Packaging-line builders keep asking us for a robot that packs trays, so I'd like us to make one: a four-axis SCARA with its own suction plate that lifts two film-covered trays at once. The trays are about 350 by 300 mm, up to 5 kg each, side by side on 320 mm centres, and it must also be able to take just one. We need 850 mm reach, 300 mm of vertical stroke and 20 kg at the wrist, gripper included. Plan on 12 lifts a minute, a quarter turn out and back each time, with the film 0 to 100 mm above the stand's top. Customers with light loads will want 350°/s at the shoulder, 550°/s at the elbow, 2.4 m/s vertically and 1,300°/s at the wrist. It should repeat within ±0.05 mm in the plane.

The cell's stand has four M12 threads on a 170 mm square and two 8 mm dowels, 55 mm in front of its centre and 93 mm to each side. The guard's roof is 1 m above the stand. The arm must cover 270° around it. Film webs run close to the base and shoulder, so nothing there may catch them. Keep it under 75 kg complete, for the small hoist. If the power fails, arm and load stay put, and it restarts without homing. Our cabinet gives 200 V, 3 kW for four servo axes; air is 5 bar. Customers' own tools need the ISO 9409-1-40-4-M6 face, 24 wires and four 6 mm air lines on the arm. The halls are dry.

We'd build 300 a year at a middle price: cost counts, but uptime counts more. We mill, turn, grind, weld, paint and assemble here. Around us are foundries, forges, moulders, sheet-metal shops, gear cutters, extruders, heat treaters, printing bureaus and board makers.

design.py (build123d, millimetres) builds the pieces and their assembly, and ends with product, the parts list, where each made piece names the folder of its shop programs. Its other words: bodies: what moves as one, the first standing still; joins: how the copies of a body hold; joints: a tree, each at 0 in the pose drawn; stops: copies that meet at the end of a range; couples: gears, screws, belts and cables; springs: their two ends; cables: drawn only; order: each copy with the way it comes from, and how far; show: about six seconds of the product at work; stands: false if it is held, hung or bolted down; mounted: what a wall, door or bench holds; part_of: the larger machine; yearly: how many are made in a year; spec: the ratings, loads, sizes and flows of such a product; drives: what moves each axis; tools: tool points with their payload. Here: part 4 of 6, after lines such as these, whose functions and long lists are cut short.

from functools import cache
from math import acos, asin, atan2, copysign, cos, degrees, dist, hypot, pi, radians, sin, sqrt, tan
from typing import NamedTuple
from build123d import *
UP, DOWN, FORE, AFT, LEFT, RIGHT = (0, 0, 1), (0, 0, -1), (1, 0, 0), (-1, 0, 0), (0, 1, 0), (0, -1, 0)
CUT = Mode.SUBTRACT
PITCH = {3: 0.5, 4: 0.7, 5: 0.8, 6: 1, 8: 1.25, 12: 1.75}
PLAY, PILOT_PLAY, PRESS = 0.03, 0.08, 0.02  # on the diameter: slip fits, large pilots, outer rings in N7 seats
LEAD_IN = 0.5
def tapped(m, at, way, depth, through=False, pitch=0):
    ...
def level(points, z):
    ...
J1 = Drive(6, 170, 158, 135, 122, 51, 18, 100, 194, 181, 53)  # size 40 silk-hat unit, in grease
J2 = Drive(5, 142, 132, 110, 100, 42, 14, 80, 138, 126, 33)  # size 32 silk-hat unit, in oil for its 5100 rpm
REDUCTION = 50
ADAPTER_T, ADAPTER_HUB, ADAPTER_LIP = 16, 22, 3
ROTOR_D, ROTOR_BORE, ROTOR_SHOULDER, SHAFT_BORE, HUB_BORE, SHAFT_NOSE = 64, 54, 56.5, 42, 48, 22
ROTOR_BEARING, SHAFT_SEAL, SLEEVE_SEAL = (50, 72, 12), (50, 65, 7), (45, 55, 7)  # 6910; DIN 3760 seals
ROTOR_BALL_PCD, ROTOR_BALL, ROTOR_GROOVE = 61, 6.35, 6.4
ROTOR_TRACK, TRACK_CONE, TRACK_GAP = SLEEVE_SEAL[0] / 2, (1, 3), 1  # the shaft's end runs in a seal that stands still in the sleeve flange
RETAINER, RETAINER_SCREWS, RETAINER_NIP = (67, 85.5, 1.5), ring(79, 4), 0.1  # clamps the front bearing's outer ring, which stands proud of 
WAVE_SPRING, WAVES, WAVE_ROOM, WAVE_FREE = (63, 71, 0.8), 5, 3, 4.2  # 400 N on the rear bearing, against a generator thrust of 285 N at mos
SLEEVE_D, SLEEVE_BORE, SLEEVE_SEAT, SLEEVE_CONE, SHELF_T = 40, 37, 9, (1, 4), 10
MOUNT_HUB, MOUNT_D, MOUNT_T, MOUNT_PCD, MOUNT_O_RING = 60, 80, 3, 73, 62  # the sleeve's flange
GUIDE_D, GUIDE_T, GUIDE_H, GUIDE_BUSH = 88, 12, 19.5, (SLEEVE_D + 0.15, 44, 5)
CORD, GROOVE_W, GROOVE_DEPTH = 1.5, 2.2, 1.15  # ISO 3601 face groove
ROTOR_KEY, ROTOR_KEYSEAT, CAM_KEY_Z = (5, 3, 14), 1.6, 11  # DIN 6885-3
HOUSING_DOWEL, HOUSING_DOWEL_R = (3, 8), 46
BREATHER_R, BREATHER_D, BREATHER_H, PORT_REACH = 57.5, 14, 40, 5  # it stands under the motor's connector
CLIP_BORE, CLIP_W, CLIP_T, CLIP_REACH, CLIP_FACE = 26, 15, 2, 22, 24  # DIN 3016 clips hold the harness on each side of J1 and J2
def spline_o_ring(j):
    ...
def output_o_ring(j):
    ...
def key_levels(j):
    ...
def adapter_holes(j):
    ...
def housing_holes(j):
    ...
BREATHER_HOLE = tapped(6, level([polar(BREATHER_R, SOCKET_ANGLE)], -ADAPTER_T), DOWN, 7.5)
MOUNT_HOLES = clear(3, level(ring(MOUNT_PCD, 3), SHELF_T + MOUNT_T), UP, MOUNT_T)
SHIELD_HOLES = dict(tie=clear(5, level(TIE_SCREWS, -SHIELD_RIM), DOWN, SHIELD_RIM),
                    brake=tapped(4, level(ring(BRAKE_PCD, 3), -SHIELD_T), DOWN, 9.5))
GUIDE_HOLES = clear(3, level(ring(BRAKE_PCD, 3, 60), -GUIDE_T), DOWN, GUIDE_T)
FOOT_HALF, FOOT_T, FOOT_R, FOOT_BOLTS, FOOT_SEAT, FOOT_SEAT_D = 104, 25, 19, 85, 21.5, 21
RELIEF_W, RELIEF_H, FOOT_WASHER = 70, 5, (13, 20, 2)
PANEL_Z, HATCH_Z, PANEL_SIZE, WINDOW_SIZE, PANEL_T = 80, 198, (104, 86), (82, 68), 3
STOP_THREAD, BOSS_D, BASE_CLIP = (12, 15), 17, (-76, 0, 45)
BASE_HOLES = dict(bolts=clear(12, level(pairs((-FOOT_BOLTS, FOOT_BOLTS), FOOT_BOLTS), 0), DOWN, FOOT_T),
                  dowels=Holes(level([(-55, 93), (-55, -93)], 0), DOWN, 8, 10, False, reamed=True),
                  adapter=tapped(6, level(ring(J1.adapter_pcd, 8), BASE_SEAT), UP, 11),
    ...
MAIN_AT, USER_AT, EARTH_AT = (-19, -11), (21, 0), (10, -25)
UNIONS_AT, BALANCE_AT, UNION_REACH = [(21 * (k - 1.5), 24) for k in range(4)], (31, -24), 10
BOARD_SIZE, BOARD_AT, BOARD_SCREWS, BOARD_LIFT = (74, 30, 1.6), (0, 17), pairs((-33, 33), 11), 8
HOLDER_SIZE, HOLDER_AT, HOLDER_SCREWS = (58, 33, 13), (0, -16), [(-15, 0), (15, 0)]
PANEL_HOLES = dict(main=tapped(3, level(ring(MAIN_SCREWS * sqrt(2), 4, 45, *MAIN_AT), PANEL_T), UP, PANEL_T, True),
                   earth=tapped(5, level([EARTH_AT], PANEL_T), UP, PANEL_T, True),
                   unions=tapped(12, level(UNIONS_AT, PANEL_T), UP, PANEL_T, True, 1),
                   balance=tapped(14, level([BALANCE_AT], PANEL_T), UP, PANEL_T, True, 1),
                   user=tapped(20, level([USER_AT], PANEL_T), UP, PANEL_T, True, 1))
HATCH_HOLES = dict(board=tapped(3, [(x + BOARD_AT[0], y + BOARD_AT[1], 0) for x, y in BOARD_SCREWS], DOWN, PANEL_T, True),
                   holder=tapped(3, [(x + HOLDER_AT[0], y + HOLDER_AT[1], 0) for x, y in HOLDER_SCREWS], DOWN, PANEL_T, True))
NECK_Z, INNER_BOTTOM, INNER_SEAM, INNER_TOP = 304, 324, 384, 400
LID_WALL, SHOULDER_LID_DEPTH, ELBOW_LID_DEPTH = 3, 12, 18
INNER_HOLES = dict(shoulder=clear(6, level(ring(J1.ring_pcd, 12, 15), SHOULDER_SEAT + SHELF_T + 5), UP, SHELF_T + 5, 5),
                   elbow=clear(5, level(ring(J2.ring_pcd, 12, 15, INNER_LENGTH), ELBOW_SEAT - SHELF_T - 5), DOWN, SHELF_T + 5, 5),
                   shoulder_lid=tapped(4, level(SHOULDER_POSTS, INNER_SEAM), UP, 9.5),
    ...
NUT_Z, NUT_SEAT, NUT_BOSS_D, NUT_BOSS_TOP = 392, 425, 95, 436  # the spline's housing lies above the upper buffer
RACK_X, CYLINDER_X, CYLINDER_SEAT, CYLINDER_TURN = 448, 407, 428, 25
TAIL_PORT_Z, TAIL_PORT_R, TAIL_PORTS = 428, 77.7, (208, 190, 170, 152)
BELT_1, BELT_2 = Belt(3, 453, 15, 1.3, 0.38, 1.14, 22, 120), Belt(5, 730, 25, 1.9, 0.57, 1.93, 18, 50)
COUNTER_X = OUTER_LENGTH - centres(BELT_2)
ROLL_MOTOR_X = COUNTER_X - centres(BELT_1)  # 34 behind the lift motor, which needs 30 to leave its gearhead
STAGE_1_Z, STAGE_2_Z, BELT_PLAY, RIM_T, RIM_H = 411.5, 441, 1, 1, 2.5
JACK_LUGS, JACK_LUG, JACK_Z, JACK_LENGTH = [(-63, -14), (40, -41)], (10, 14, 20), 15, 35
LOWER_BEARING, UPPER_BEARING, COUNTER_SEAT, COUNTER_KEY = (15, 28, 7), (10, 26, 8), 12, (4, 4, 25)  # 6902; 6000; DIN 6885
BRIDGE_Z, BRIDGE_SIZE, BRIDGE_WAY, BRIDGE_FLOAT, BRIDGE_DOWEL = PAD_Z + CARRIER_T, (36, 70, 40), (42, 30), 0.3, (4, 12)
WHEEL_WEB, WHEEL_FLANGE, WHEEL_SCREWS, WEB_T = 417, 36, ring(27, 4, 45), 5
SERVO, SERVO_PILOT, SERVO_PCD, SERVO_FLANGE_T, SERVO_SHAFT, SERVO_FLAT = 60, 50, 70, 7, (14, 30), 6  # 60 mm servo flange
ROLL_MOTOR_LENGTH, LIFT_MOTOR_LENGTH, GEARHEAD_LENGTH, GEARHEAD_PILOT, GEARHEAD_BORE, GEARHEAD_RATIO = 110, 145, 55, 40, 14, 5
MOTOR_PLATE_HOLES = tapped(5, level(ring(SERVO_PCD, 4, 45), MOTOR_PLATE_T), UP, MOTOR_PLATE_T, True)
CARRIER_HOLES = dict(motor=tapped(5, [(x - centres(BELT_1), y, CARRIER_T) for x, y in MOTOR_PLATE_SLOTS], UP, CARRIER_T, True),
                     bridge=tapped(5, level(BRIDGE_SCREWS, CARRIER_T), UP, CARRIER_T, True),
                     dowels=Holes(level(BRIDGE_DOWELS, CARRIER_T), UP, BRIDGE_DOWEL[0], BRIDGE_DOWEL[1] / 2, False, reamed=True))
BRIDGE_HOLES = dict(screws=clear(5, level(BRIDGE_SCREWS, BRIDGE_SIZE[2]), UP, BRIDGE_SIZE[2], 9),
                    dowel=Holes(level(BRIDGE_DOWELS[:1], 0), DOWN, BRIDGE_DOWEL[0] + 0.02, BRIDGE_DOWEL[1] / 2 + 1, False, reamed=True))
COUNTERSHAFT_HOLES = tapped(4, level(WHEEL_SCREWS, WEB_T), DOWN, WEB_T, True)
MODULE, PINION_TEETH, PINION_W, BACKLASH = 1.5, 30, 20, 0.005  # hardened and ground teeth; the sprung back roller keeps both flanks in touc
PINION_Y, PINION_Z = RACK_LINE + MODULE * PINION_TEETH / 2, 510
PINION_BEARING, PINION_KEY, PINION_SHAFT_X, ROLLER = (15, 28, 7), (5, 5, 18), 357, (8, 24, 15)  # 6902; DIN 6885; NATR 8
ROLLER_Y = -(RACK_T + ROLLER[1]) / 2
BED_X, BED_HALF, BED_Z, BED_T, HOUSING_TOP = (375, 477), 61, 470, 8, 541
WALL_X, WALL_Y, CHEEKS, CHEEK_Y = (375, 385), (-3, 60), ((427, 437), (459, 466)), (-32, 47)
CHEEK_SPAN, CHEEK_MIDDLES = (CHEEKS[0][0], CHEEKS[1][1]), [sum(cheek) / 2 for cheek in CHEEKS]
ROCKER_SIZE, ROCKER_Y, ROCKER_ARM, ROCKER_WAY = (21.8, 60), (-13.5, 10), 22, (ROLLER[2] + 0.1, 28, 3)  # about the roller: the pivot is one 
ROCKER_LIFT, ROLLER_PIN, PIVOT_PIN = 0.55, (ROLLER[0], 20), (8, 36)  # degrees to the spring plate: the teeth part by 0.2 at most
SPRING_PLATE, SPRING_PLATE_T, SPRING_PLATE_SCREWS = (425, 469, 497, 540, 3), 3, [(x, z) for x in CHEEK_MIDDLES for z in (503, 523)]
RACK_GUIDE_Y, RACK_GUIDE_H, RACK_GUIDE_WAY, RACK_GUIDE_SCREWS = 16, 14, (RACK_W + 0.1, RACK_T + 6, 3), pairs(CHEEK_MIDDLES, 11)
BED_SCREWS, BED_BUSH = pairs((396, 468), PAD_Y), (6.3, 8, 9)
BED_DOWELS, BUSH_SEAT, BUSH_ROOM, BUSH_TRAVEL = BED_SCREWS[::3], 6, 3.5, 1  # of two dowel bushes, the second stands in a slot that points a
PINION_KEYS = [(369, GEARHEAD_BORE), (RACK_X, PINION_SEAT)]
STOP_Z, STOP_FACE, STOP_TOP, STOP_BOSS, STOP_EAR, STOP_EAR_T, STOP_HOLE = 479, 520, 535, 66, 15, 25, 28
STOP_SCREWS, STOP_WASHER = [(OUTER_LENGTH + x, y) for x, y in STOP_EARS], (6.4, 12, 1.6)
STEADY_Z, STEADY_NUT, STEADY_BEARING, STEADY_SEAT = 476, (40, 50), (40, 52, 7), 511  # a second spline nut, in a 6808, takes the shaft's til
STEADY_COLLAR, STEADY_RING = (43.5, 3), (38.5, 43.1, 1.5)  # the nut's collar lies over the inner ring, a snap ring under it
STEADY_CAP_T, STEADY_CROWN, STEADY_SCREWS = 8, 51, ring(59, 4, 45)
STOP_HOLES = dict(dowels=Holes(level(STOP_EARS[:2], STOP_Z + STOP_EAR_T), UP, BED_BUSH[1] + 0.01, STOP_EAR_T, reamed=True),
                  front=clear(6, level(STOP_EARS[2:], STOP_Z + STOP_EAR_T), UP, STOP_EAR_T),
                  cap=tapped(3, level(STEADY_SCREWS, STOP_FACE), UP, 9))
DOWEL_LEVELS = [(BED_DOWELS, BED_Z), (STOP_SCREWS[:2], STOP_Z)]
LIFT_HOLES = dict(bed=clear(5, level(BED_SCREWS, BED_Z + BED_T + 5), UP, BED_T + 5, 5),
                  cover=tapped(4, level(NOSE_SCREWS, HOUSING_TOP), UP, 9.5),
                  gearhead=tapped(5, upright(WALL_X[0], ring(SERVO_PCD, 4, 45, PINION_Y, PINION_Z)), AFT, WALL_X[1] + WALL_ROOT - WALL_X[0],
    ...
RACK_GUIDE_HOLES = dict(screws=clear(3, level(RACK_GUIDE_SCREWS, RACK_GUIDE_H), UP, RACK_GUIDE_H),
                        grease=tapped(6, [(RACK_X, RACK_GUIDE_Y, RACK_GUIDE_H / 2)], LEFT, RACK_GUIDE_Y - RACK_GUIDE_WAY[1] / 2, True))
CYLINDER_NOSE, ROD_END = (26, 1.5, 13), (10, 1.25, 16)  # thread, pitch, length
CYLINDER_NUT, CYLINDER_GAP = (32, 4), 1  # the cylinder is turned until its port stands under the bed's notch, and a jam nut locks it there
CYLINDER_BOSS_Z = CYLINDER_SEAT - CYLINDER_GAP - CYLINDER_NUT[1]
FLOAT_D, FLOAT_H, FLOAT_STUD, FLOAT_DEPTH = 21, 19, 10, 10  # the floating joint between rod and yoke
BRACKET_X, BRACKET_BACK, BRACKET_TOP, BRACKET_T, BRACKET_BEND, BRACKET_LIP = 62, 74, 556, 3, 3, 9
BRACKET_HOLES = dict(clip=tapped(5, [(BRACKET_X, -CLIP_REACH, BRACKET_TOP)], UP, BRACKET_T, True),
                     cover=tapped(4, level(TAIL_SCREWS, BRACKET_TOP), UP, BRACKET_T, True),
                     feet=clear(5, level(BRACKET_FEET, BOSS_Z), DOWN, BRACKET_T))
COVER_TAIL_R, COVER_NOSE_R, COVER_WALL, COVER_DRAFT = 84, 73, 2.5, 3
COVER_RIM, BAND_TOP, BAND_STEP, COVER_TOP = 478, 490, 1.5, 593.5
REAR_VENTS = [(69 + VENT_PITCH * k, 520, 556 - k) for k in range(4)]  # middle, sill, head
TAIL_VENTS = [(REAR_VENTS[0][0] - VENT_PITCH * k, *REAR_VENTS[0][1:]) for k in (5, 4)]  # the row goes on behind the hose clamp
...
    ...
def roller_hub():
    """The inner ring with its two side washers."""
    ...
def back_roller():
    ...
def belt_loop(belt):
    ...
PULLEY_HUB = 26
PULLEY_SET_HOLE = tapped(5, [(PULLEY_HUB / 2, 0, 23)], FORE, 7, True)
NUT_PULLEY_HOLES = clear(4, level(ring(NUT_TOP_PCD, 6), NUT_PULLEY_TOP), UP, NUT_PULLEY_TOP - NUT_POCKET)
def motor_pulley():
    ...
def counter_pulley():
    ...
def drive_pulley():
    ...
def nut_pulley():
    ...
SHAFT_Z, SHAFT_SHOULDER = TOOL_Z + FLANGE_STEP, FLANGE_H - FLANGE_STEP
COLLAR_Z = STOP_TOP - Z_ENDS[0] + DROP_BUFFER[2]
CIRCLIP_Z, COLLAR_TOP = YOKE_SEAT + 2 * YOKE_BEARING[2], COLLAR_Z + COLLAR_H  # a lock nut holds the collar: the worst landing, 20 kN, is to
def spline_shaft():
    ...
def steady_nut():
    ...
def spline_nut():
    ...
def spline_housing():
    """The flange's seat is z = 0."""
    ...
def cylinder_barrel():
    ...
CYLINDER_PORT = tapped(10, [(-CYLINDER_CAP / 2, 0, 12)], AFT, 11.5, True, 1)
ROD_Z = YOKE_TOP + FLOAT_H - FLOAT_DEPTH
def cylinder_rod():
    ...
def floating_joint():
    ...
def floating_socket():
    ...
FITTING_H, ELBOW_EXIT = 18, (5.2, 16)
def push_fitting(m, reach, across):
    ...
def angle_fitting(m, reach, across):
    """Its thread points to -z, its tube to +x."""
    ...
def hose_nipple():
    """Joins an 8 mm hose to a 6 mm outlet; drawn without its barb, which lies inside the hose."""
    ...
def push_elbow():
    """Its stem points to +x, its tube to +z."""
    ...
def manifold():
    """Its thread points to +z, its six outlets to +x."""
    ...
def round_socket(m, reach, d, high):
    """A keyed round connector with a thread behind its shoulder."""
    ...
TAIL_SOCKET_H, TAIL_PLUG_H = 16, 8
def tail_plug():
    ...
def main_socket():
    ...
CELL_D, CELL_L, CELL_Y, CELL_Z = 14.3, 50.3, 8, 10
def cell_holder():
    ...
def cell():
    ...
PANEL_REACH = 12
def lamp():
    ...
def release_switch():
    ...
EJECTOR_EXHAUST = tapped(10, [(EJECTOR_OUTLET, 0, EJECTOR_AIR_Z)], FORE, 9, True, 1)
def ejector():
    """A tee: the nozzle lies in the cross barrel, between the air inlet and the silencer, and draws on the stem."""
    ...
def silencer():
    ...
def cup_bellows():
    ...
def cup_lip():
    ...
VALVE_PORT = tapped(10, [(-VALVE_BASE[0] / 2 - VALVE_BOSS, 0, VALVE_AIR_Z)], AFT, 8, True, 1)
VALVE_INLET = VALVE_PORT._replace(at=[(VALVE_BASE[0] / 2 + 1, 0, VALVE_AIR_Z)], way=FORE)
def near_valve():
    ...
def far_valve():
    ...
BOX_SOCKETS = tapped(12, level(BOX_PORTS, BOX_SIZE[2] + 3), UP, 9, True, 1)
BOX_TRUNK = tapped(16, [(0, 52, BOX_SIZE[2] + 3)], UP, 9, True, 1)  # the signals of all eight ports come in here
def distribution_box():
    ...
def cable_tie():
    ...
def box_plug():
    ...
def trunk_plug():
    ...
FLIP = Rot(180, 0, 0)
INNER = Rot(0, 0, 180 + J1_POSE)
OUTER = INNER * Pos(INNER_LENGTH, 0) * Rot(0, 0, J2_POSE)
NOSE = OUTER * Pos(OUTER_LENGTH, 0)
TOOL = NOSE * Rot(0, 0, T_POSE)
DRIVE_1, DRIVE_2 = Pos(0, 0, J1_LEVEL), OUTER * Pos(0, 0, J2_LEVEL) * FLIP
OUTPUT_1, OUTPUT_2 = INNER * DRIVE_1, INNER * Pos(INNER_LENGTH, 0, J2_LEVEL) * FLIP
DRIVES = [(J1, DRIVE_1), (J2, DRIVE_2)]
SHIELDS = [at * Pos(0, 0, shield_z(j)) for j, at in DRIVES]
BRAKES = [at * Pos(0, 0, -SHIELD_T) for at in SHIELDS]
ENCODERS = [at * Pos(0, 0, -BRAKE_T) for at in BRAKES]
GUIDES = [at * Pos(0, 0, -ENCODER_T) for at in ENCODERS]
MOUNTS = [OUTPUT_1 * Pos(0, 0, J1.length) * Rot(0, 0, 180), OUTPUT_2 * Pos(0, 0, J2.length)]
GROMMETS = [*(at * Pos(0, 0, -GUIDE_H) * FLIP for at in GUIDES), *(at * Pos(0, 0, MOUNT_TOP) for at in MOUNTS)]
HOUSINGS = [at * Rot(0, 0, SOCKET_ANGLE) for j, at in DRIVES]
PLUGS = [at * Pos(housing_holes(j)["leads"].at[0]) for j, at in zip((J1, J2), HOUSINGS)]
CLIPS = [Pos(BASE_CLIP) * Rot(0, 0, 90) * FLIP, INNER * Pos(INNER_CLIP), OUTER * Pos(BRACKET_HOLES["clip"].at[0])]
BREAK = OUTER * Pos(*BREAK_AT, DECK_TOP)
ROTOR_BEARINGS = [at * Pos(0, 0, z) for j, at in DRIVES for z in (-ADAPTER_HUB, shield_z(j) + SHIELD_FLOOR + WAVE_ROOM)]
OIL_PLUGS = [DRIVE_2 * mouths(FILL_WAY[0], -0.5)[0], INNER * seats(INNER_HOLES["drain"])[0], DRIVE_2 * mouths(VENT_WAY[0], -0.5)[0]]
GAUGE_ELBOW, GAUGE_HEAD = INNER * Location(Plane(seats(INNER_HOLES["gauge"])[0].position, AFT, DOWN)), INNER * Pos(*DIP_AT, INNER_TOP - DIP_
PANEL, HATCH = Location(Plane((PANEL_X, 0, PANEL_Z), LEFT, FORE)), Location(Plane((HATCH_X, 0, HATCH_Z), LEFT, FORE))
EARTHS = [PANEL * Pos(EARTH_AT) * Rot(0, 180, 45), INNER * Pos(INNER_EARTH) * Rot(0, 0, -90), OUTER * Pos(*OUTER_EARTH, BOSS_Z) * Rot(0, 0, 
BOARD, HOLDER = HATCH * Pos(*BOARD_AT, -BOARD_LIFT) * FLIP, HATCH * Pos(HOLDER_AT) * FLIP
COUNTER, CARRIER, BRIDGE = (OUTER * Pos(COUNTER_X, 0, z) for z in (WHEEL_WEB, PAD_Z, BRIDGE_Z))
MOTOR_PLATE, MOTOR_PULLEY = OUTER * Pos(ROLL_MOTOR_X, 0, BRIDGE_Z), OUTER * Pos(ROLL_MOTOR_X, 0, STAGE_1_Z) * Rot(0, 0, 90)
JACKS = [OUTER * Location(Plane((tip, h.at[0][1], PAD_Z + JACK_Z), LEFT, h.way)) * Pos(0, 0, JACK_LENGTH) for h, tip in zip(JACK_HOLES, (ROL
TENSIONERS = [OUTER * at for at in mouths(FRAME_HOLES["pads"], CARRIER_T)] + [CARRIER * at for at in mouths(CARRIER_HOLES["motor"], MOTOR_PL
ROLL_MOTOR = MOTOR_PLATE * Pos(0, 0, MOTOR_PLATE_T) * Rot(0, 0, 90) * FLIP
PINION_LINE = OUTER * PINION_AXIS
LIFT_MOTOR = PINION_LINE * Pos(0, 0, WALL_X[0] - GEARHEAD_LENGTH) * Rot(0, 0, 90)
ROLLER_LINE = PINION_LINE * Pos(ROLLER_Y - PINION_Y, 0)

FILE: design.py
PIVOT_LINE, MESH_SPRING = ROLLER_LINE * Pos(0, -ROCKER_ARM), OUTER * Location(Plane((RACK_X, CHEEK_Y[0], PINION_Z + ROCKER_ARM), FORE, LEFT))
CYLINDER = OUTER * Pos(CYLINDER_X, 0, CYLINDER_SEAT) * Rot(0, 0, CYLINDER_TURN)
CYLINDER_INLET = CYLINDER * Location(Plane(CYLINDER_PORT.at[0], UP, AFT))
BUFFER_SEAT = NOSE * Pos(0, 0, BUFFER_Z + BUFFER[2])
COLLAR = TOOL * Pos(0, 0, COLLAR_Z) * Rot(0, 0, 90)
FLANGE, TOPSIDE = TOOL * Pos(0, 0, TOOL_Z), TOOL * Pos(0, 0, PLATE_TOP)
PLATE = TOPSIDE * Pos(0, 0, -PLATE_SIZE[2])
EJECTORS = [PLATE * ejector_place(*cup) for cup in CUPS]
BOX = TOPSIDE * Pos(BOX_AT)
TAIL_FITTINGS = [OUTER * mouths(h)[0] for h in TAIL_HOLES]
HOSE_NIPPLES = [at * Pos(0, 0, FITTING_H) for at in TAIL_FITTINGS[:2]]
TAIL_ELBOW_R = TAIL_PORT_R + 0.5 - UNION_REACH
TAIL_ELBOWS = [OUTER * Rot(0, 0, a) * Pos(TAIL_ELBOW_R, 0, TAIL_PORT_Z) for a in TAIL_PORTS]
TAIL_SOCKET = OUTER * mouths(TAIL_SOCKET_HOLE)[0]


def flowing(*points):
    """Stations through all but the first and last point, each heading from its forerunner to its follower."""
    return [(*b, tuple((Vector(b) - Vector(a)).normalized() + (Vector(c) - Vector(b)).normalized())) for a, b, c in zip(points, points[1:], points[2:])]


def hose_pair(*points):
    """Places along the two tool hoses: z runs with them, x from one to the other."""
    return [Location(Plane(xyz, Vector(0, 1, 1).cross(Vector(way)) * -1, way)) for *xyz, way in flowing(*points)]


HOSE_LOOP = hose_pair((-90, -42, 424), (-142, -59, 429), (-172, -72, 458), (-143, -83, 499), (-79, -91, 528), (0, -91, 539))
HOSE_RUN = hose_pair((40, -91, 540), (88, -92, 518), (138, -93, 483), (185, -91, 449), (240, -85, 416), (315, -81, 408), (385, -79, 401), (447, -77, 368), (485, -73, 330))
TIES = [HOSE_LOOP[0], HOSE_LOOP[3], HOSE_RUN[0], *HOSE_RUN[2:-1], HOSE_RUN[-1] * Pos(0, 0, -6)]
LEAD_CREST = (BOX_AT[0], -148, 106)
LEAD_TIE = TOPSIDE * Location(Plane(LEAD_CREST, FORE, RIGHT))


def screens(vents):
    return [OUTER * cover_side(side, *vents[0][:2]) * Pos(0, 0, side * (COVER_WALL + SCREEN_BOND) - SCREEN_T * (side < 0)) for side in (-1, 1)]


def tail_screens():
    sill = TAIL_VENTS[0][1]
    r = COVER_TAIL_R - BAND_STEP - COVER_WALL - SCREEN_BOND - (sill - BAND_TOP) * tan(radians(COVER_DRAFT))
    return [OUTER * Rot(0, 0, side * TAIL_SCREEN_AT) * Location(Plane((r, 0, sill), RIGHT, AFT)) * Rot(COVER_DRAFT, 0, 0) for side in (-1, 1)]


def placed(shape, frame, places):
    return [frame * place * shape for place in places]


def heights(*zs):
    return [Pos(0, 0, z) for z in zs]


if __name__ == "__main__":
    HERE = Pos()
    assembly = Compound(children=[
        HERE * make_base(),  # Base-1
        *placed(washer(*FOOT_WASHER), Pos(0, 0, FOOT_SEAT), [Pos(p) for p in BASE_HOLES["bolts"].at]),  # Foot washer
        *placed(hex_bolt(12, FOOT_SEAT + FOOT_WASHER[2], 18, 7.5), Pos(0, 0, FOOT_SEAT + FOOT_WASHER[2]), [Pos(p) for p in BASE_HOLES["bolts"].at]),  # Foot bolt
        *placed(joint_stop(), HERE, [*mouths(BASE_HOLES["stop"]), INNER * mouths(INNER_HOLES["elbow_stop"])[0]]),  # Joint stop
        PANEL * make_connector_panel(),  # Connector panel-1
        PANEL * Pos(*MAIN_AT, PANEL_T) * main_socket(),  # Main socket-1
        *placed(screw(3, 6), PANEL, mouths(PANEL_HOLES["main"], 3)),  # Socket screw
        *placed(round_socket(20, PANEL_REACH, 26, 15), HERE, [PANEL * Pos(*USER_AT, PANEL_T), OUTER * Pos(USER_X, 0, COVER_TOP)]),  # User socket
        *placed(nut(20, 24, 4), HERE, [PANEL * Pos(USER_AT) * FLIP, OUTER * Pos(USER_X, 0, COVER_CEILING) * FLIP]),  # Socket nut
        *placed(push_fitting(12, UNION_REACH, 14), PANEL, [Pos(p) for p in PANEL_HOLES["unions"].at]),  # Air union
        PANEL * Pos(*BALANCE_AT, PANEL_T) * push_fitting(14, UNION_REACH, 17),  # Balance union-1
        *placed(earth_lug(), HERE, EARTHS),  # Earth lug
        *placed(screw(5, 10), HERE, [PANEL * Pos(*EARTH_AT, PANEL_T), *(at * Pos(0, 0, LUG_T) for at in EARTHS[1:])]),  # Earth screw
        EARTHS[0] * Pos(0, 0, LUG_T) * nut(5, 8, 4.7),  # Earth nut-1
        HATCH * make_battery_hatch(),  # Battery hatch-1
        *placed(screw(4, 10, "button"), HERE, mouths(BASE_HOLES["panel"], PANEL_T) + mouths(BASE_HOLES["hatch"], PANEL_T)),  # Panel screw
        *placed(spacer(3, BOARD_LIFT, 3), HATCH, mouths(HATCH_HOLES["board"])),  # Board spacer
        BOARD * make_encoder_board(),  # Encoder board-1
        *placed(screw(3, 6), BOARD, [Pos(p) for p in level(BOARD_SCREWS, BOARD_SIZE[2])]),  # Board screw
        HOLDER * cell_holder(),  # Cell holder-1
        *placed(screw(3, 5, "button"), HOLDER, [Pos(p) for p in level(HOLDER_SCREWS, 2)]),  # Holder screw
        *placed(cell(), HOLDER, [Pos(-CELL_L / 2, y, CELL_Z) * Rot(0, 90, 0) for y in (CELL_Y, -CELL_Y)]),  # Backup cell

        DRIVE_1 * make_j1_adapter(),  # J1 adapter-1
        DRIVE_1 * circular_spline(J1),  # J1 circular spline-1
        OUTPUT_1 * flexspline(J1),  # J1 flexspline-1
        DRIVE_1 * wave_generator(J1),  # J1 wave generator-1
        DRIVE_1 * Pos(0, 0, -GROOVE_DEPTH / 2) * o_ring(spline_o_ring(J1)),  # J1 spline O-ring-1
        OUTPUT_1 * Pos(0, 0, J1.length + GROOVE_DEPTH / 2) * o_ring(output_o_ring(J1)),  # J1 output O-ring-1
        HOUSINGS[0] * make_j1_motor_housing(),  # J1 motor housing-1
        DRIVE_1 * stator(J1),  # J1 stator-1
        DRIVE_1 * rotor(J1),  # J1 rotor-1
        DRIVE_1 * make_j1_rotor_shaft(),  # J1 rotor shaft-1
        OUTPUT_1 * Pos(0, 0, J1.length + SLEEVE_SEAT) * make_j1_sleeve(),  # J1 sleeve-1
        *placed(screw(6, 20), DRIVE_1, seats(adapter_holes(J1)["spline"])),  # J1 spline screw
        *placed(screw(5, 110), SHIELDS[0], seats(SHIELD_HOLES["tie"])),  # J1 tie screw
        *placed(screw(6, 25), HERE, mouths(BASE_HOLES["adapter"], ADAPTER_T)),  # J1 adapter screw
        *placed(screw(6, 20), INNER, seats(INNER_HOLES["shoulder"])),  # J1 output screw

        DRIVE_2 * make_j2_adapter(),  # J2 adapter-1
        DRIVE_2 * circular_spline(J2),  # J2 circular spline-1
        OUTPUT_2 * flexspline(J2),  # J2 flexspline-1
        DRIVE_2 * wave_generator(J2),  # J2 wave generator-1
        DRIVE_2 * Pos(0, 0, -GROOVE_DEPTH / 2) * o_ring(spline_o_ring(J2)),  # J2 spline O-ring-1
        OUTPUT_2 * Pos(0, 0, J2.length + GROOVE_DEPTH / 2) * o_ring(output_o_ring(J2)),  # J2 output O-ring-1
        HOUSINGS[1] * make_j2_motor_housing(),  # J2 motor housing-1
        DRIVE_2 * stator(J2),  # J2 stator-1
        DRIVE_2 * rotor(J2),  # J2 rotor-1
        DRIVE_2 * make_j2_rotor_shaft(),  # J2 rotor shaft-1
        OUTPUT_2 * Pos(0, 0, J2.length + SLEEVE_SEAT) * make_j2_sleeve(),  # J2 sleeve-1
        *placed(screw(5, 20), DRIVE_2, seats(adapter_holes(J2)["spline"])),  # J2 spline screw
        *placed(screw(5, 90), SHIELDS[1], seats(SHIELD_HOLES["tie"])),  # J2 tie screw
        *placed(screw(5, 20), OUTER, seats(FRAME_HOLES["adapter"])),  # J2 adapter screw
        *placed(screw(5, 20), INNER, seats(INNER_HOLES["elbow"])),  # J2 output screw
        *placed(screw(5, 6, "set"), HERE, OIL_PLUGS),  # Oil plug
        DRIVE_2 * mouths(BREATHER_HOLE)[0] * breather(),  # Breather-1
        GAUGE_ELBOW * angle_fitting(6, PORT_REACH, 10),  # Gauge elbow-1
        GAUGE_HEAD * push_fitting(6, PORT_REACH, 10),  # Gauge fitting-1
        INNER * mouths(INNER_HOLES["dip"])[0] * screw(6, 6, "set"),  # Dip plug-1

        *placed(make_end_shield(), HERE, SHIELDS),  # End shield
        *placed(rotor_ring(inner_ring, ROTOR_GROOVE, CUT), HERE, ROTOR_BEARINGS),  # Rotor bearing inner
        *placed(rotor_ring(outer_ring, ROTOR_BALL, Mode.ADD), HERE, ROTOR_BEARINGS),  # Rotor bearing outer
        *placed(make_rotor_retainer(), HERE, [at * Pos(0, 0, -ADAPTER_HUB - RETAINER[2]) for j, at in DRIVES]),  # Rotor retainer
        *placed(screw(3, 8, "button"), HERE, [at * place for j, at in DRIVES for place in mouths(adapter_holes(j)["retainer"], RETAINER_NIP + RETAINER[2])]),  # Rotor retainer screw
        *placed(wave_spring(), HERE, [at * Pos(0, 0, SHIELD_FLOOR) for at in SHIELDS]),  # Wave spring
        *placed(lip_seal(*SHAFT_SEAL), HERE, [at * Pos(0, 0, -SHAFT_SEAL[2]) for j, at in DRIVES]),  # Shaft seal
        *placed(lip_seal(*SLEEVE_SEAL), HERE, [at * Pos(0, 0, -TRACK_GAP) * FLIP for at in MOUNTS]),  # Sleeve seal
        *placed(key(*ROTOR_KEY), HERE, [at * Pos(HUB_BORE / 2 - ROTOR_KEYSEAT, 0, z) for j, at in DRIVES for z in key_levels(j)]),  # Rotor key
        *placed(brake_body(), HERE, BRAKES),  # Brake
        *placed(brake_disc(), HERE, BRAKES),  # Brake disc
        *placed(screw(4, 25), HERE, [at * place for at in BRAKES for place in seats(BRAKE_HOLES)]),  # Brake screw
        *placed(encoder_body(), HERE, ENCODERS),  # Encoder
        *placed(encoder_disc(), HERE, ENCODERS),  # Encoder disc
        *placed(screw(3, 3, "set"), HERE, [at * mouths(ENCODER_SET_HOLE, -PLAY / 2)[0] for at in ENCODERS]),  # Encoder set screw
        *placed(make_sleeve_guide(), HERE, GUIDES),  # Sleeve guide
        *placed(washer(*GUIDE_BUSH, LEAD_IN), HERE, [at * Pos(0, 0, -GUIDE_T) for at in GUIDES]),  # Guide bush
        *placed(screw(3, 30), HERE, [at * place for at in GUIDES for place in seats(GUIDE_HOLES)]),  # Encoder screw
        *placed(grommet(), HERE, GROMMETS),  # Grommet
        *placed(motor_plug(), HERE, PLUGS),  # Motor plug
        *placed(screw(3, 6), HERE, [at * place for j, at in zip((J1, J2), HOUSINGS) for place in mouths(housing_holes(j)["socket"], PLUG_FLANGE_T)]),  # Motor plug screw
        *placed(dowel(*HOUSING_DOWEL), HERE, [at * mouths(adapter_holes(j)["dowel"], -HOUSING_DOWEL[1] / 2)[0] for j, at in DRIVES]),  # Housing dowel
        *placed(make_sleeve_flange(), HERE, MOUNTS),  # Sleeve flange
        *placed(o_ring(MOUNT_O_RING), HERE, [at * Pos(0, 0, SHELF_T - GROOVE_DEPTH / 2) for at in MOUNTS]),  # Sleeve O-ring
        *placed(screw(3, 8), HERE, [at * place for at in MOUNTS for place in seats(MOUNT_HOLES)]),  # Sleeve screw
        *placed(harness_clip(), HERE, CLIPS),  # Harness clip
        *placed(screw(5, 10), HERE, [at * Pos(0, 0, CLIP_T) for at in CLIPS]),  # Clip screw

        INNER * make_inner_arm(),  # Inner arm-1
        INNER * Pos(0, 0, INNER_SEAM) * make_shoulder_lid(),  # Shoulder lid-1
        INNER * Pos(0, 0, INNER_BOTTOM) * FLIP * make_elbow_lid(),  # Elbow lid-1
        *placed(screw(4, 10, "button"), INNER, mouths(INNER_HOLES["shoulder_lid"], LID_WALL) + mouths(INNER_HOLES["elbow_lid"], LID_WALL)),  # Lid screw

        OUTER * make_outer_arm(),  # Outer arm-1
        MOTOR_PLATE * make_motor_plate(),  # Motor plate-1
        ROLL_MOTOR * servo_case(ROLL_MOTOR_LENGTH),  # Roll motor-1
        ROLL_MOTOR * servo_rotor(),  # Roll motor shaft-1
        *placed(screw(5, 14), MOTOR_PLATE, mouths(MOTOR_PLATE_HOLES, SERVO_FLANGE_T)),  # Roll motor screw
        MOTOR_PULLEY * motor_pulley(),  # Motor pulley-1
        MOTOR_PULLEY * mouths(PULLEY_SET_HOLE, SERVO_FLAT + 6 - PULLEY_HUB / 2)[0] * screw(5, 6, "set"),  # Pulley set screw-1
        CARRIER * make_countershaft_carrier(),  # Countershaft carrier-1
        BRIDGE * Pos(0, 0, -LOWER_BEARING[2]) * inner_ring(*LOWER_BEARING),  # Counter bearing inner-1
        BRIDGE * Pos(0, 0, -LOWER_BEARING[2]) * outer_ring(*LOWER_BEARING),  # Counter bearing outer-1
        COUNTER * make_countershaft(),  # Countershaft-1
        OUTER * Pos(COUNTER_X, 0, STAGE_1_Z) * counter_pulley(),  # Counter pulley-1
        *placed(screw(4, 10), COUNTER, mouths(COUNTERSHAFT_HOLES, WEB_T)),  # Counter screw
        COUNTER * Pos(keyseat_floor(COUNTER_SEAT, COUNTER_KEY), 0, COUNTER_KEY_Z) * key(*COUNTER_KEY),  # Counter key-1
        OUTER * Pos(COUNTER_X, 0, STAGE_2_Z) * drive_pulley(),  # Drive pulley-1
        BRIDGE * Pos(0, 0, BRIDGE_WAY[1]) * inner_ring(*UPPER_BEARING),  # Bridge bearing inner-1
        BRIDGE * Pos(0, 0, BRIDGE_WAY[1]) * outer_ring(*UPPER_BEARING),  # Bridge bearing outer-1
        BRIDGE * make_bearing_bridge(),  # Bearing bridge-1
        *placed(dowel(*BRIDGE_DOWEL), CARRIER, mouths(CARRIER_HOLES["dowels"], -BRIDGE_DOWEL[1] / 2)),  # Bridge dowel
        *placed(screw(5, 40), BRIDGE, seats(BRIDGE_HOLES["screws"])),  # Bridge screw
        *placed(hex_bolt(5, JACK_LENGTH, 8, 3.5), HERE, JACKS),  # Jack screw
        *placed(washer(5.3, 10, 1), HERE, TENSIONERS),  # Tension washer
        *placed(screw(5, 20), HERE, [at * Pos(0, 0, 1) for at in TENSIONERS[:4]]),  # Tension screw
        *placed(screw(5, 18), HERE, [at * Pos(0, 0, 1) for at in TENSIONERS[4:]]),  # Motor plate screw
        OUTER * Pos(ROLL_MOTOR_X, 0, STAGE_1_Z + BELT_PLAY / 2) * belt_loop(BELT_1),  # First belt-1
        OUTER * Pos(COUNTER_X, 0, STAGE_2_Z + BELT_PLAY / 2) * belt_loop(BELT_2),  # Second belt-1
        NOSE * Pos(0, 0, NUT_SEAT) * spline_housing(),  # Spline housing-1

        BUFFER_SEAT * make_buffer_seat(),  # Buffer seat-1
        *placed(screw(4, 16), BUFFER_SEAT, seats(BUFFER_SEAT_HOLES)),  # Spline screw
        TOOL * Pos(0, 0, NUT_Z) * spline_nut(),  # Spline nut-1
        TOOL * Pos(0, 0, STAGE_2_Z) * nut_pulley(),  # Nut pulley-1
        *placed(screw(4, 12), TOOL * Pos(0, 0, STAGE_2_Z), seats(NUT_PULLEY_HOLES)),  # Nut pulley screw

        OUTER * make_lift_housing(),  # Lift housing-1
        *placed(washer(*BED_BUSH, 0.3), OUTER, [Pos(p) for places, z in DOWEL_LEVELS for p in level(places, z - BUSH_SEAT)]),  # Dowel bush
        *placed(screw(5, 25), OUTER, seats(LIFT_HOLES["bed"])),  # Lift housing screw
        LIFT_MOTOR * servo_case(LIFT_MOTOR_LENGTH),  # Lift motor-1
        LIFT_MOTOR * servo_rotor(),  # Lift motor shaft-1
        LIFT_MOTOR * gearhead_case(),  # Gearhead-1
        LIFT_MOTOR * gearhead_input(),  # Gearhead input-1
        LIFT_MOTOR * Rot(0, 0, -90) * gearhead_output(),  # Gearhead output-1
        *placed(screw(5, 70), OUTER, mouths(LIFT_HOLES["gearhead"], GEARHEAD_LENGTH + SERVO_FLANGE_T)),  # Gearhead screw
        PINION_LINE * Pos(0, 0, PINION_SHAFT_X) * make_pinion_shaft(),  # Pinion shaft-1
        *placed(key(*PINION_KEY), PINION_LINE, [Pos(keyseat_floor(d, PINION_KEY), 0, x) for x, d in PINION_KEYS]),  # Pinion key
        PINION_LINE * Pos(0, 0, RACK_X - PINION_W / 2) * ground_pinion(),  # Pinion-1
        *placed(inner_ring(*PINION_BEARING), PINION_LINE, heights(CHEEKS[0][1] - PINION_BEARING[2], CHEEKS[1][0])),  # Pinion bearing inner
        *placed(outer_ring(*PINION_BEARING), PINION_LINE, heights(CHEEKS[0][1] - PINION_BEARING[2], CHEEKS[1][0])),  # Pinion bearing outer
        *placed(washer(4.3, 12, 1), OUTER, mouths(LIFT_HOLES["retainer"])),  # Retainer washer
        *placed(screw(4, 8, "button"), OUTER, mouths(LIFT_HOLES["retainer"], 1)),  # Retainer screw
        OUTER * Pos(RACK_X, ROLLER_Y, PINION_Z) * make_rocker(),  # Rocker-1
        PIVOT_LINE * Pos(0, 0, CHEEK_SPAN[1] - PIVOT_PIN[1]) * dowel(*PIVOT_PIN),  # Pivot pin-1
        ROLLER_LINE * Pos(0, 0, RACK_X - ROLLER_PIN[1] / 2) * dowel(*ROLLER_PIN),  # Roller pin-1
        ROLLER_LINE * Pos(0, 0, RACK_X) * roller_hub(),  # Roller hub-1
        ROLLER_LINE * Pos(0, 0, RACK_X) * back_roller(),  # Back roller-1
        MESH_SPRING * mesh_spring(),  # Mesh spring-1
        OUTER * Location(Plane.XZ.offset(-CHEEK_Y[0])) * make_spring_plate(),  # Spring plate-1
        *placed(screw(3, 10), OUTER, mouths(LIFT_HOLES["plate"], SPRING_PLATE_T)),  # Spring plate screw
        OUTER * Pos(0, 0, HOUSING_TOP) * make_rack_guide(),  # Rack guide-1
        *placed(screw(3, 20), OUTER, mouths(LIFT_HOLES["guide"], RACK_GUIDE_H)),  # Rack guide screw
        OUTER * Pos(0, 0, HOUSING_TOP) * mouths(RACK_GUIDE_HOLES["grease"])[0] * grease_nipple(),  # Grease nipple-1
        NOSE * make_stop_bracket(),  # Stop bracket-1
        *placed(washer(*STOP_WASHER), OUTER, mouths(FRAME_HOLES["stop"], STOP_EAR_T)),  # Bracket washer
        *placed(screw(6, 45), OUTER, mouths(FRAME_HOLES["stop"], STOP_EAR_T + STOP_WASHER[2])),  # Bracket screw
        TOOL * Pos(0, 0, STEADY_Z) * steady_nut(),  # Steady nut-1
        NOSE * Pos(0, 0, STEADY_SEAT) * inner_ring(*STEADY_BEARING),  # Steady bearing inner-1
        NOSE * Pos(0, 0, STEADY_SEAT) * outer_ring(*STEADY_BEARING),  # Steady bearing outer-1
        TOOL * Pos(0, 0, STEADY_SEAT - STEADY_RING[2]) * circlip(*STEADY_RING),  # Steady circlip-1
        NOSE * Pos(0, 0, STOP_FACE) * make_steady_cap(),  # Steady cap-1
        *placed(screw(3, 16), NOSE, mouths(STOP_HOLES["cap"], STEADY_CAP_T)),  # Steady cap screw
        CYLINDER * cylinder_barrel(),  # Balance cylinder-1
        OUTER * Pos(CYLINDER_X, 0, CYLINDER_BOSS_Z) * nut(CYLINDER_NOSE[0], *CYLINDER_NUT),  # Cylinder nut-1
        CYLINDER_INLET * angle_fitting(10, 6, 13),  # Cylinder fitting-1
        OUTER * Pos(CYLINDER_X, 0, ROD_Z) * cylinder_rod(),  # Balance rod-1
        OUTER * Pos(CYLINDER_X, 0, YOKE_TOP + FLOAT_H) * nut(10, 16, 5),  # Rod nut-1
        OUTER * Pos(CYLINDER_X, 0, YOKE_TOP) * floating_joint(),  # Floating joint-1
        OUTER * Pos(CYLINDER_X, 0, YOKE_TOP) * floating_socket(),  # Floating socket-1
        OUTER * Pos(RACK_X, 0, YOKE_TOP) * ground_rack(),  # Rack-1
        NOSE * seats(YOKE_HOLES["rack"])[0] * screw(8, 20),  # Rack screw-1
        NOSE * make_yoke(),  # Yoke-1
        *placed(inner_ring(*YOKE_BEARING), NOSE, heights(YOKE_SEAT, YOKE_SEAT + YOKE_BEARING[2])),  # Yoke bearing inner
        *placed(outer_ring(*YOKE_BEARING), NOSE, heights(YOKE_SEAT, YOKE_SEAT + YOKE_BEARING[2])),  # Yoke bearing outer
        NOSE * Pos(0, 0, CIRCLIP_Z) * circlip(*CIRCLIP),  # Circlip-1
        *placed(lock_nut(), TOOL, [Pos(0, 0, YOKE_SEAT - LOCK_NUT[2]), Pos(0, 0, COLLAR_TOP + LOCK_NUT[2]) * FLIP]),  # Bearing nut
        NOSE * Pos(0, 0, YOKE_TOP) * make_yoke_cap(),  # Yoke cap-1
        *placed(screw(3, 10), NOSE, mouths(YOKE_HOLES["cap"], CAP_T)),  # Cap screw
        NOSE * Pos(0, 0, BUFFER_Z) * washer(*BUFFER),  # Buffer-1
        COLLAR * Pos(0, 0, -DROP_BUFFER[2]) * washer(*DROP_BUFFER),  # Drop buffer-1
        TOOL * Pos(0, 0, SHAFT_Z) * spline_shaft(),  # Spline shaft-1
        COLLAR * make_stop_collar(),  # Stop collar-1
        *placed(screw(4, 16), COLLAR, seats(COLLAR_PINCH[0])),  # Collar screw
        FLANGE * make_tool_flange(),  # Tool flange-1
        *placed(screw(4, 16), FLANGE, seats(FLANGE_PINCH[0])),  # Flange screw
        FLANGE * mouths(FLANGE_SET_HOLE, SHAFT_FLAT + 8 - FLANGE_HUB / 2)[0] * screw(5, 8, "set"),  # Flange set screw-1

        OUTER * make_harness_bracket(),  # Harness bracket-1
        *placed(screw(5, 14), OUTER, mouths(FRAME_HOLES["bracket"], BRACKET_T)),  # Harness bracket screw
        BREAK * cover_socket(),  # Cover socket-1
        BREAK * cover_plug(),  # Cover plug-1
        *placed(screw(3, 8), OUTER, mouths(FRAME_HOLES["socket"], BREAK_FOOT)),  # Cover socket screw
        OUTER * make_cover(),  # Cover-1
        *placed(screw(4, 10, "button"), OUTER, mouths(BRACKET_HOLES["cover"], COVER_WALL) + mouths(LIFT_HOLES["cover"], COVER_WALL)),  # Cover screw
        *placed(make_tail_screen(), HERE, tail_screens()),  # Tail screen
        *placed(make_rear_screen(), HERE, screens(REAR_VENTS)),  # Rear screen
        *placed(make_front_screen(), HERE, screens(FRONT_VENTS)),  # Front screen
        OUTER * Pos(LAMP_X, 0, COVER_TOP) * lamp(),  # Lamp-1
        OUTER * Pos(LAMP_X, 0, COVER_CEILING) * FLIP * nut(22, 27, 5),  # Lamp nut-1
        OUTER * Pos(SWITCH_X, 0, COVER_TOP) * release_switch(),  # Brake release switch-1
        OUTER * Pos(SWITCH_X, 0, COVER_CEILING) * FLIP * nut(16, 19, 4),  # Switch nut-1
        OUTER * CLAMP_AT * make_hose_clamp(),  # Hose clamp-1
        OUTER * CLAMP_AT * Pos(0, 0, CLAMP_SIZE[2]) * make_clamp_cap(),  # Clamp cap-1
        *placed(turned(tube_profile(*INSERT[:2], -INSERT[2], 0)), OUTER * CLAMP_AT, mouths(INSERT_HOLES) + [Pos(0, y) * FLIP for y in CLAMP_SCREWS]),  # Clamp insert
        *placed(screw(4, 10), OUTER * CLAMP_AT, seats(CLAMP_CAP_HOLES, CLAMP_SIZE[2])),  # Clamp screw
        *placed(washer(4.3, 12, 1), OUTER, [at * FLIP for at in mouths(CLAMP_HOLES, -COVER_WALL)]),  # Clamp washer
        *placed(screw(4, 8, "button"), OUTER, [at * FLIP for at in mouths(CLAMP_HOLES, -COVER_WALL - 1)]),  # Clamp foot screw
        *placed(push_fitting(12, UNION_REACH, 14), HERE, TAIL_FITTINGS),  # Tail fitting
        *placed(push_elbow(), HERE, TAIL_ELBOWS),  # Tail elbow
        *placed(hose_nipple(), HERE, HOSE_NIPPLES),  # Hose nipple
        TAIL_SOCKET * round_socket(12, 7, 17, TAIL_SOCKET_H),  # Tail socket-1
        TAIL_SOCKET * Pos(0, 0, TAIL_SOCKET_H) * tail_plug(),  # Tail plug-1
        OUTER * mouths(SERVICE_HOLE, -2.5)[0] * screw(12, 10, "set"),  # Service plug-1
        *placed(screw(5, 6, "set"), OUTER, mouths(FLANK_HOLES, -1.5)),  # Flank plug
        *placed(cable_tie(), HERE, [*(OUTER * at for at in TIES), LEAD_TIE]),  # Cable tie

        PLATE * make_suction_plate(),  # Suction plate-1
        *placed(screw(6, 14), PLATE, seats(PLATE_HOLES["flange"])),  # Plate screw
        PLATE * Pos(PLATE_HOLES["pin"].at[0]) * dowel(*FLANGE_PIN),  # Plate pin-1
        *placed(ejector(), HERE, EJECTORS),  # Ejector
        *placed(screw(4, 20, "button"), PLATE, seats(PLATE_HOLES["ejectors"])),  # Ejector screw
        *placed(silencer(), HERE, [at * mouths(EJECTOR_EXHAUST)[0] for at in EJECTORS]),  # Silencer
        *placed(cup_bellows(), HERE, [at * Pos(0, 0, -EJECTOR_H) for at in EJECTORS]),  # Cup bellows
        *placed(cup_lip(), HERE, [at * Pos(0, 0, -EJECTOR_H - BELLOWS_H) for at in EJECTORS]),  # Cup lip
        TOPSIDE * Pos(VALVES[0]) * near_valve(),  # Near valve-1
        TOPSIDE * Pos(VALVES[1]) * far_valve(),  # Far valve-1
        *placed(push_fitting(10, 6, 13), TOPSIDE, [Pos(p) * mouths(port)[0] for p in VALVES for port in (VALVE_PORT, VALVE_INLET)]),  # Valve fitting
        *placed(push_fitting(12, 6, 14), TOPSIDE, [Pos(p) for p in FEEDS]),  # Feed union
        *placed(manifold(), PLATE, [Pos(p) for p in FEEDS]),  # Manifold
        BOX * distribution_box(),  # Distribution box-1
        *placed(box_plug(), BOX, mouths(BOX_SOCKETS)[:4]),  # Box plug
        BOX * Pos(BOX_TRUNK.at[0]) * trunk_plug(),  # Trunk plug-1
        *placed(screw(4, 20), PLATE, seats(PLATE_HOLES["units"])),  # Unit screw
    ])


# ---- Parts list
CREAM, BLUE, NAVY = "#e3ddc4", "#2f4673", "#23263a"
ALUMINIUM, CAST, TEMPER = "aluminium 6061-T6", "aluminium A356", "T6"  # the A356 castings are solution treated, quenched and aged before they are machined


def made(material, finish, *names):
    return {name: {"folder": name.lower().replace(" ", "_"), "material": material, "finish": finish} for name in names}


def standard(size, *names):
    return {name: {"bought": size} for name in names}


def bought(what, grams, finish="steel", material="steel", threads=(), **more):
    return {"bought": what, "grams": grams, "finish": finish, "material": material, **({"threads": list(threads)} if threads else {}), **more}


def male(d, pitch, end, start=(0, 0, 0)):
    return [{"male": True, "d": d, "pitch": pitch, "from": start, "to": end if isinstance(end, tuple) else (0, 0, end)}]


def female(*groups):
    return [{"male": False, "d": h.d, "pitch": h.pitch, "from": p, "to": tuple(Vector(p) - Vector(h.way) * h.depth)} for h in groups for p in h.at]


def hex_spacer(m, length, stud):
    return bought(f"hexagon spacer M{m} x {length}, male-female", round(length * m * m / 50, 1), "zinc steel", threads=male(m, PITCH[m], -stud) + female(tapped(m, [(0, 0, length)], UP, 2 * m)))


def panel_nut(m, pitch, t):
    return bought(f"panel nut M{m}x{pitch}", round(m * t / 13), "nickel", "brass", female(tapped(m, [(0, 0, t)], UP, t, True, pitch)))


def fitting(kind, m, reach, tube):
    return bought(f"push-in {kind} M{m}x1 for {tube} mm tube", round(m * m / 9), "nickel", "brass", male(m, 1, -reach))


def drive_pieces(name, j, size, kilos, lubricant, motor):
    reducer = f"strain wave reducer, silk-hat unit with crossed-roller bearing, size {size}, {REDUCTION}:1, {lubricant}"
    return {
        **made(ALUMINIUM, "aluminium", f"{name} adapter"),
        **made(ALUMINIUM, "black anodised aluminium", f"{name} motor housing"),
        **made("steel C45", "steel", f"{name} rotor shaft"),
        **made("stainless steel 304", "stainless steel", f"{name} sleeve"),
        f"{name} circular spline": bought(reducer, 420 * kilos, threads=female(spline_holes(j))),
        f"{name} flexspline": bought(reducer, 400 * kilos, threads=female(output_holes(j))),
        f"{name} wave generator": bought(reducer, 180 * kilos),
        f"{name} stator": bought(motor, 23 * j.stack + 200, "copper"),
        f"{name} rotor": bought(motor, 7 * j.stack),
        **standard(f"ORING {spline_o_ring(j)}x{CORD}", f"{name} spline O-ring"),
        **standard(f"ORING {output_o_ring(j)}x{CORD}", f"{name} output O-ring"),
    }


BRAKE, ENCODER = "spring-applied hollow-shaft brake 24 V 10 W, 4 N m", "absolute multi-turn hollow-shaft encoder 5 V, 17 bit, RS-485, bore 48"
ROLL_SERVO = "AC servo motor 200 V 400 W, 1.27 N m, 6000 rpm, 60 mm flange, absolute encoder"
LIFT_SERVO = "AC servo motor 200 V 600 W, 1.91 N m, 6000 rpm, 60 mm flange, 24 V brake, absolute encoder"
GEARHEAD = "planetary gearbox 60 mm, 5:1, 1 arcmin of backlash, keyed hollow output 14"
BALL_SPLINE = f"rotary ball spline 25 x {SHAFT_LENGTH}, hollow shaft with machined ends, one nut with support bearing and one with collar and ring groove"
BALANCER = "low-friction high-speed air cylinder, bore 32, rod 12, stroke 350, 3 m/s, 0.7 MPa"
TRACK_ROLLER = "yoke track roller bearing NATR 8, 8 x 24 x 15"
BEARING_7905 = "sealed angular contact ball bearing 7905 A, 25 x 42 x 9, of a pair matched back to back with light preload"
BEARING_6910, BEARING_6808 = "ball bearing 6910-2RZ C3, 50 x 72 x 12", "ball bearing 6808-2RZ, 40 x 52 x 7"  # C3 clearance: both rings of the front rotor bearing are pressed
FLOATING_JOINT, COVER_CONNECTOR = "short floating joint M10x1.25 for a cylinder rod", "latching rectangular connector pair, 30 poles, 60 V 2 A, keyed"

PIECES = {
    **made("cast iron", f"{BLUE} paint", "Base"),
    **made(CAST, f"{CREAM} paint", "Inner arm", "Outer arm", "Yoke"),
    **made("ABS V0", f"{CREAM} plastic", "Cover", "Shoulder lid", "Elbow lid"),
    **made("steel DC01", "zinc steel", "Connector panel", "Harness bracket", "Rotor retainer", "Spring plate"),
    **made("steel DC01", f"{BLUE} paint", "Battery hatch"),
    **made("stainless steel 304", "stainless steel", "Tail screen", "Rear screen", "Front screen"),
    **made("FR4", "green", "Encoder board"),
    **made(ALUMINIUM, "aluminium", "Sleeve guide", "Sleeve flange", "Stop bracket", "Buffer seat", "Motor plate", "Countershaft carrier", "Bearing bridge"),
    **made(CAST, "aluminium", "Lift housing"),
    **made("cast iron", "cast iron", "End shield"),
    **made("steel C45", "steel", "Pinion shaft", "Countershaft"),
    **made("steel C45", "blackened steel", "Rocker"),
    **made("phosphor bronze", "bronze", "Rack guide"),
    **made("steel C45", "nickel", "Stop collar", "Steady cap", "Tool flange"),
    **made(ALUMINIUM, f"{CREAM} paint", "Yoke cap"),
    **made(ALUMINIUM, f"{NAVY} anodised aluminium", "Suction plate"),
    **made("PETG", "#e0a312 plastic", "Hose clamp", "Clamp cap"),
    **drive_pieces("J1", J1, 40, 5.1, "greased, 4000 rpm", "frameless servo motor 200 V 1000 W, 3.2 N m, 90 x 71"),
    **drive_pieces("J2", J2, 32, 2.9, "oil-filled, 7000 rpm", "frameless servo motor 200 V 1000 W, 1.9 N m at 5100 rpm, 90 x 51"),
    **standard("ISO4762 M3x6", "Socket screw", "Board screw", "Motor plug screw"),
    **standard("ISO4762 M3x8", "Sleeve screw", "Cover socket screw"),
    **standard("ISO4762 M3x10", "Cap screw", "Spring plate screw"),
    **standard("ISO4762 M3x16", "Steady cap screw"),
    **standard("ISO4762 M3x20", "Rack guide screw"),
    **standard("ISO4762 M3x30", "Encoder screw"),
    **standard("ISO4762 M4x10", "Counter screw", "Clamp screw"),
    **standard("ISO4762 M4x12", "Nut pulley screw"),
    **standard("ISO4762 M4x16", "Spline screw", "Flange screw", "Collar screw"),
    **standard("ISO4762 M4x20", "Unit screw"),
    **standard("ISO4762 M4x25", "Brake screw"),
    **standard("ISO4762 M5x10", "Earth screw", "Clip screw"),
    **standard("ISO4762 M5x14", "Roll motor screw", "Harness bracket screw"),
    **standard("ISO4762 M5x18", "Motor plate screw"),
    **standard("ISO4762 M5x20", "J2 spline screw", "J2 adapter screw", "J2 output screw", "Tension screw"),
    **standard("ISO4762 M5x25", "Lift housing screw"),
    **standard("ISO4762 M5x40", "Bridge screw"),
    **standard("ISO4762 M5x70", "Gearhead screw"),
    **standard("ISO4762 M5x90", "J2 tie screw"),
    **standard("ISO4762 M5x110", "J1 tie screw"),
    **standard("ISO4762 M6x14", "Plate screw"),
    **standard("ISO4762 M6x20", "J1 spline screw", "J1 output screw"),
    **standard("ISO4762 M6x25", "J1 adapter screw"),
    **standard("ISO4762 M6x45", "Bracket screw"),
    **standard("ISO4762 M8x20", "Rack screw"),
    **standard(f"ISO4017 M5x{JACK_LENGTH}", "Jack screw"),
    **standard("ISO7380 M3x5", "Holder screw"),
    **standard("ISO7380 M3x8", "Rotor retainer screw"),
    **standard("ISO7380 M4x8", "Retainer screw", "Clamp foot screw"),
    **standard("ISO7380 M4x10", "Panel screw", "Lid screw", "Cover screw"),
    **standard("ISO7380 M4x20", "Ejector screw"),
    **standard("ISO4026 M3x3", "Encoder set screw"),
    **standard("ISO4026 M5x6", "Pulley set screw", "Oil plug", "Flank plug"),
    **standard("ISO4026 M5x8", "Flange set screw"),
    **standard("ISO4026 M6x6", "Dip plug"),
    "Service plug": {"bought": "ISO4026 M12x10", "finish": f"{CREAM} paint"},
    **standard("INSERT M4x5", "Clamp insert"),
    **standard("ISO4032 M5", "Earth nut"),
    **standard("ISO4035 M10x1.25", "Rod nut"),
    **standard("ISO7089 M5", "Tension washer"),
    **standard("ISO7089 M6", "Bracket washer"),
    **standard("ISO2338 3x8", "Housing dowel"),
    **standard("ISO2338 4x12", "Bridge dowel"),
    **standard("ISO2338 6x12", "Plate pin"),
    **standard("ISO2338 8x20", "Roller pin"),
    **standard("ISO2338 8x36", "Pivot pin"),
    **standard(f"ORING {MOUNT_O_RING}x{CORD}", "Sleeve O-ring"),
    **standard("BEARING 6902", "Pinion bearing inner", "Pinion bearing outer", "Counter bearing inner", "Counter bearing outer"),
    **standard("BEARING 6000", "Bridge bearing inner", "Bridge bearing outer"),
    "Steady bearing inner": bought(BEARING_6808, 12),
    "Steady bearing outer": bought(BEARING_6808, 21),
    "Bearing nut": bought("self-locking bearing nut M25x1.5, 38 x 7", 25, threads=female(tapped(SHAFT_D, [(0, 0, 0)], DOWN, LOCK_NUT[2], True, LOCK_NUT[0]))),
    "Yoke bearing inner": bought(BEARING_7905, 16),
    "Yoke bearing outer": bought(BEARING_7905, 27),
    "Foot bolt": bought("hexagon head screw M12, into the stand", 37, "zinc steel", threads=male(12, PITCH[12], -FOOT_SEAT - FOOT_WASHER[2]), hosted=True),
    "Foot washer": bought("small washer ISO 7092, 13 x 20 x 2", 3, "zinc steel"),
    "Earth lug": bought("angled ring terminal M5 for 6 mm2", 2, "nickel", "copper"),
    "Grommet": bought("cable grommet for a 38 mm hole, bore 36", 1.3, "black rubber", "rubber NBR"),
    "Guide bush": bought("polymer plain bush 40 x 44 x 5", 1.8, "grey plastic", "PA6-GF30"),
    "Harness clip": bought("rubber-lined clip DIN 3016, 26 x 15", 14, "zinc steel"),
    "Cover socket": bought(COVER_CONNECTOR, 20, "black plastic", "PA6"),
    "Cover plug": bought(COVER_CONNECTOR, 16, "grey plastic", "PA6"),
    "Joint stop": bought("urethane-padded stop bolt M12, class 12.9, 23 x 18", 45, "light grey plastic", threads=male(STOP_THREAD[0], PITCH[12], -STOP_THREAD[1])),
    "Main socket": bought("round flange connector, 37 poles, 250 V 20 A, keyed", 90, "nickel", "aluminium"),
    "User socket": bought("round connector M20, 24 poles, 60 V 2 A, keyed", 25, "nickel", "brass", male(20, 1, -PANEL_REACH)),
    "Tail socket": bought("round connector M12, 12 poles, 30 V 1.5 A, keyed", 12, "white plastic", "brass", male(12, 1, -7) + male(14, 1, 4, (0, 0, TAIL_SOCKET_H))),
    "Tail plug": bought("moulded plug for two leads, 12 poles, keyed, with coupling nut", 8, "white plastic", "PA6", female(tapped(14, [(0, 0, -TAIL_PLUG_H)], DOWN, TAIL_PLUG_H, pitch=1))),
    "Air union": fitting("bulkhead union", 12, UNION_REACH, 6),
    "Balance union": fitting("bulkhead union", 14, UNION_REACH, 8),
    "Tail fitting": fitting("bulkhead union", 12, UNION_REACH, 6),
    "Hose nipple": bought("plug-in hose nipple, 6 mm stem, barb for an 8 x 6 hose", 3, "nickel", "brass"),
    "Feed union": fitting("fitting with sealing ring", 12, 6, 8),
    "Valve fitting": fitting("fitting with sealant", 10, 6, 8),
    "Cylinder fitting": fitting("swivel elbow with sealant", 10, 6, 8),
    "Gauge elbow": fitting("swivel elbow with FKM seals", 6, PORT_REACH, 6),
    "Gauge fitting": fitting("fitting with FKM seals", 6, PORT_REACH, 6),
    "Breather": bought("gearbox breather M6 with oil trap and sintered filter", 16, "brass", "brass", male(6, PITCH[6], -PORT_REACH)),
    "Grease nipple": bought("grease nipple DIN 71412 A, M6", 3, "zinc steel", threads=male(6, PITCH[6], -PORT_REACH)),
    "Tail elbow": bought("plug-in elbow for 6 mm tube", 4, "white plastic", "PBT-GF30"),
    "Manifold": bought("swivel manifold M12x1 with sealing ring, six push-in outlets for 6 mm tube", 45, "black plastic", "PBT-GF30", male(12, 1, 5.5)),
    "Board spacer": hex_spacer(3, BOARD_LIFT, 3),
    "Cell holder": bought("holder for two AA cells, with a lead from each and a 3-pole plug", 10, "black plastic", "PP"),
    "Backup cell": bought("primary lithium cell ER14505, 3.6 V, AA size", 18, "#6a3fa0 plastic"),
    "Rotor bearing inner": bought(BEARING_6910, 50),
    "Rotor bearing outer": bought(BEARING_6910, 82),
    "Shaft seal": bought("radial shaft seal 50 x 65 x 7", 17, "black rubber", "rubber FKM"),
    "Sleeve seal": bought("radial shaft seal 45 x 55 x 7", 11, "black rubber", "rubber FKM"),
    "Wave spring": bought(f"bearing preload wave washer 63 x 71 x 0.8, {WAVES} waves, {WAVE_FREE} free, 400 N at {WAVE_ROOM}", 5.5, "steel", "spring steel", flexible=True),
    "Rotor key": bought("parallel key DIN 6885-3, 5 x 3 x 14", 1.5),
    "Counter key": bought("parallel key DIN 6885, 4 x 4 x 25", 3),
    "Pinion key": bought("parallel key DIN 6885, 5 x 5 x 18", 3.3),
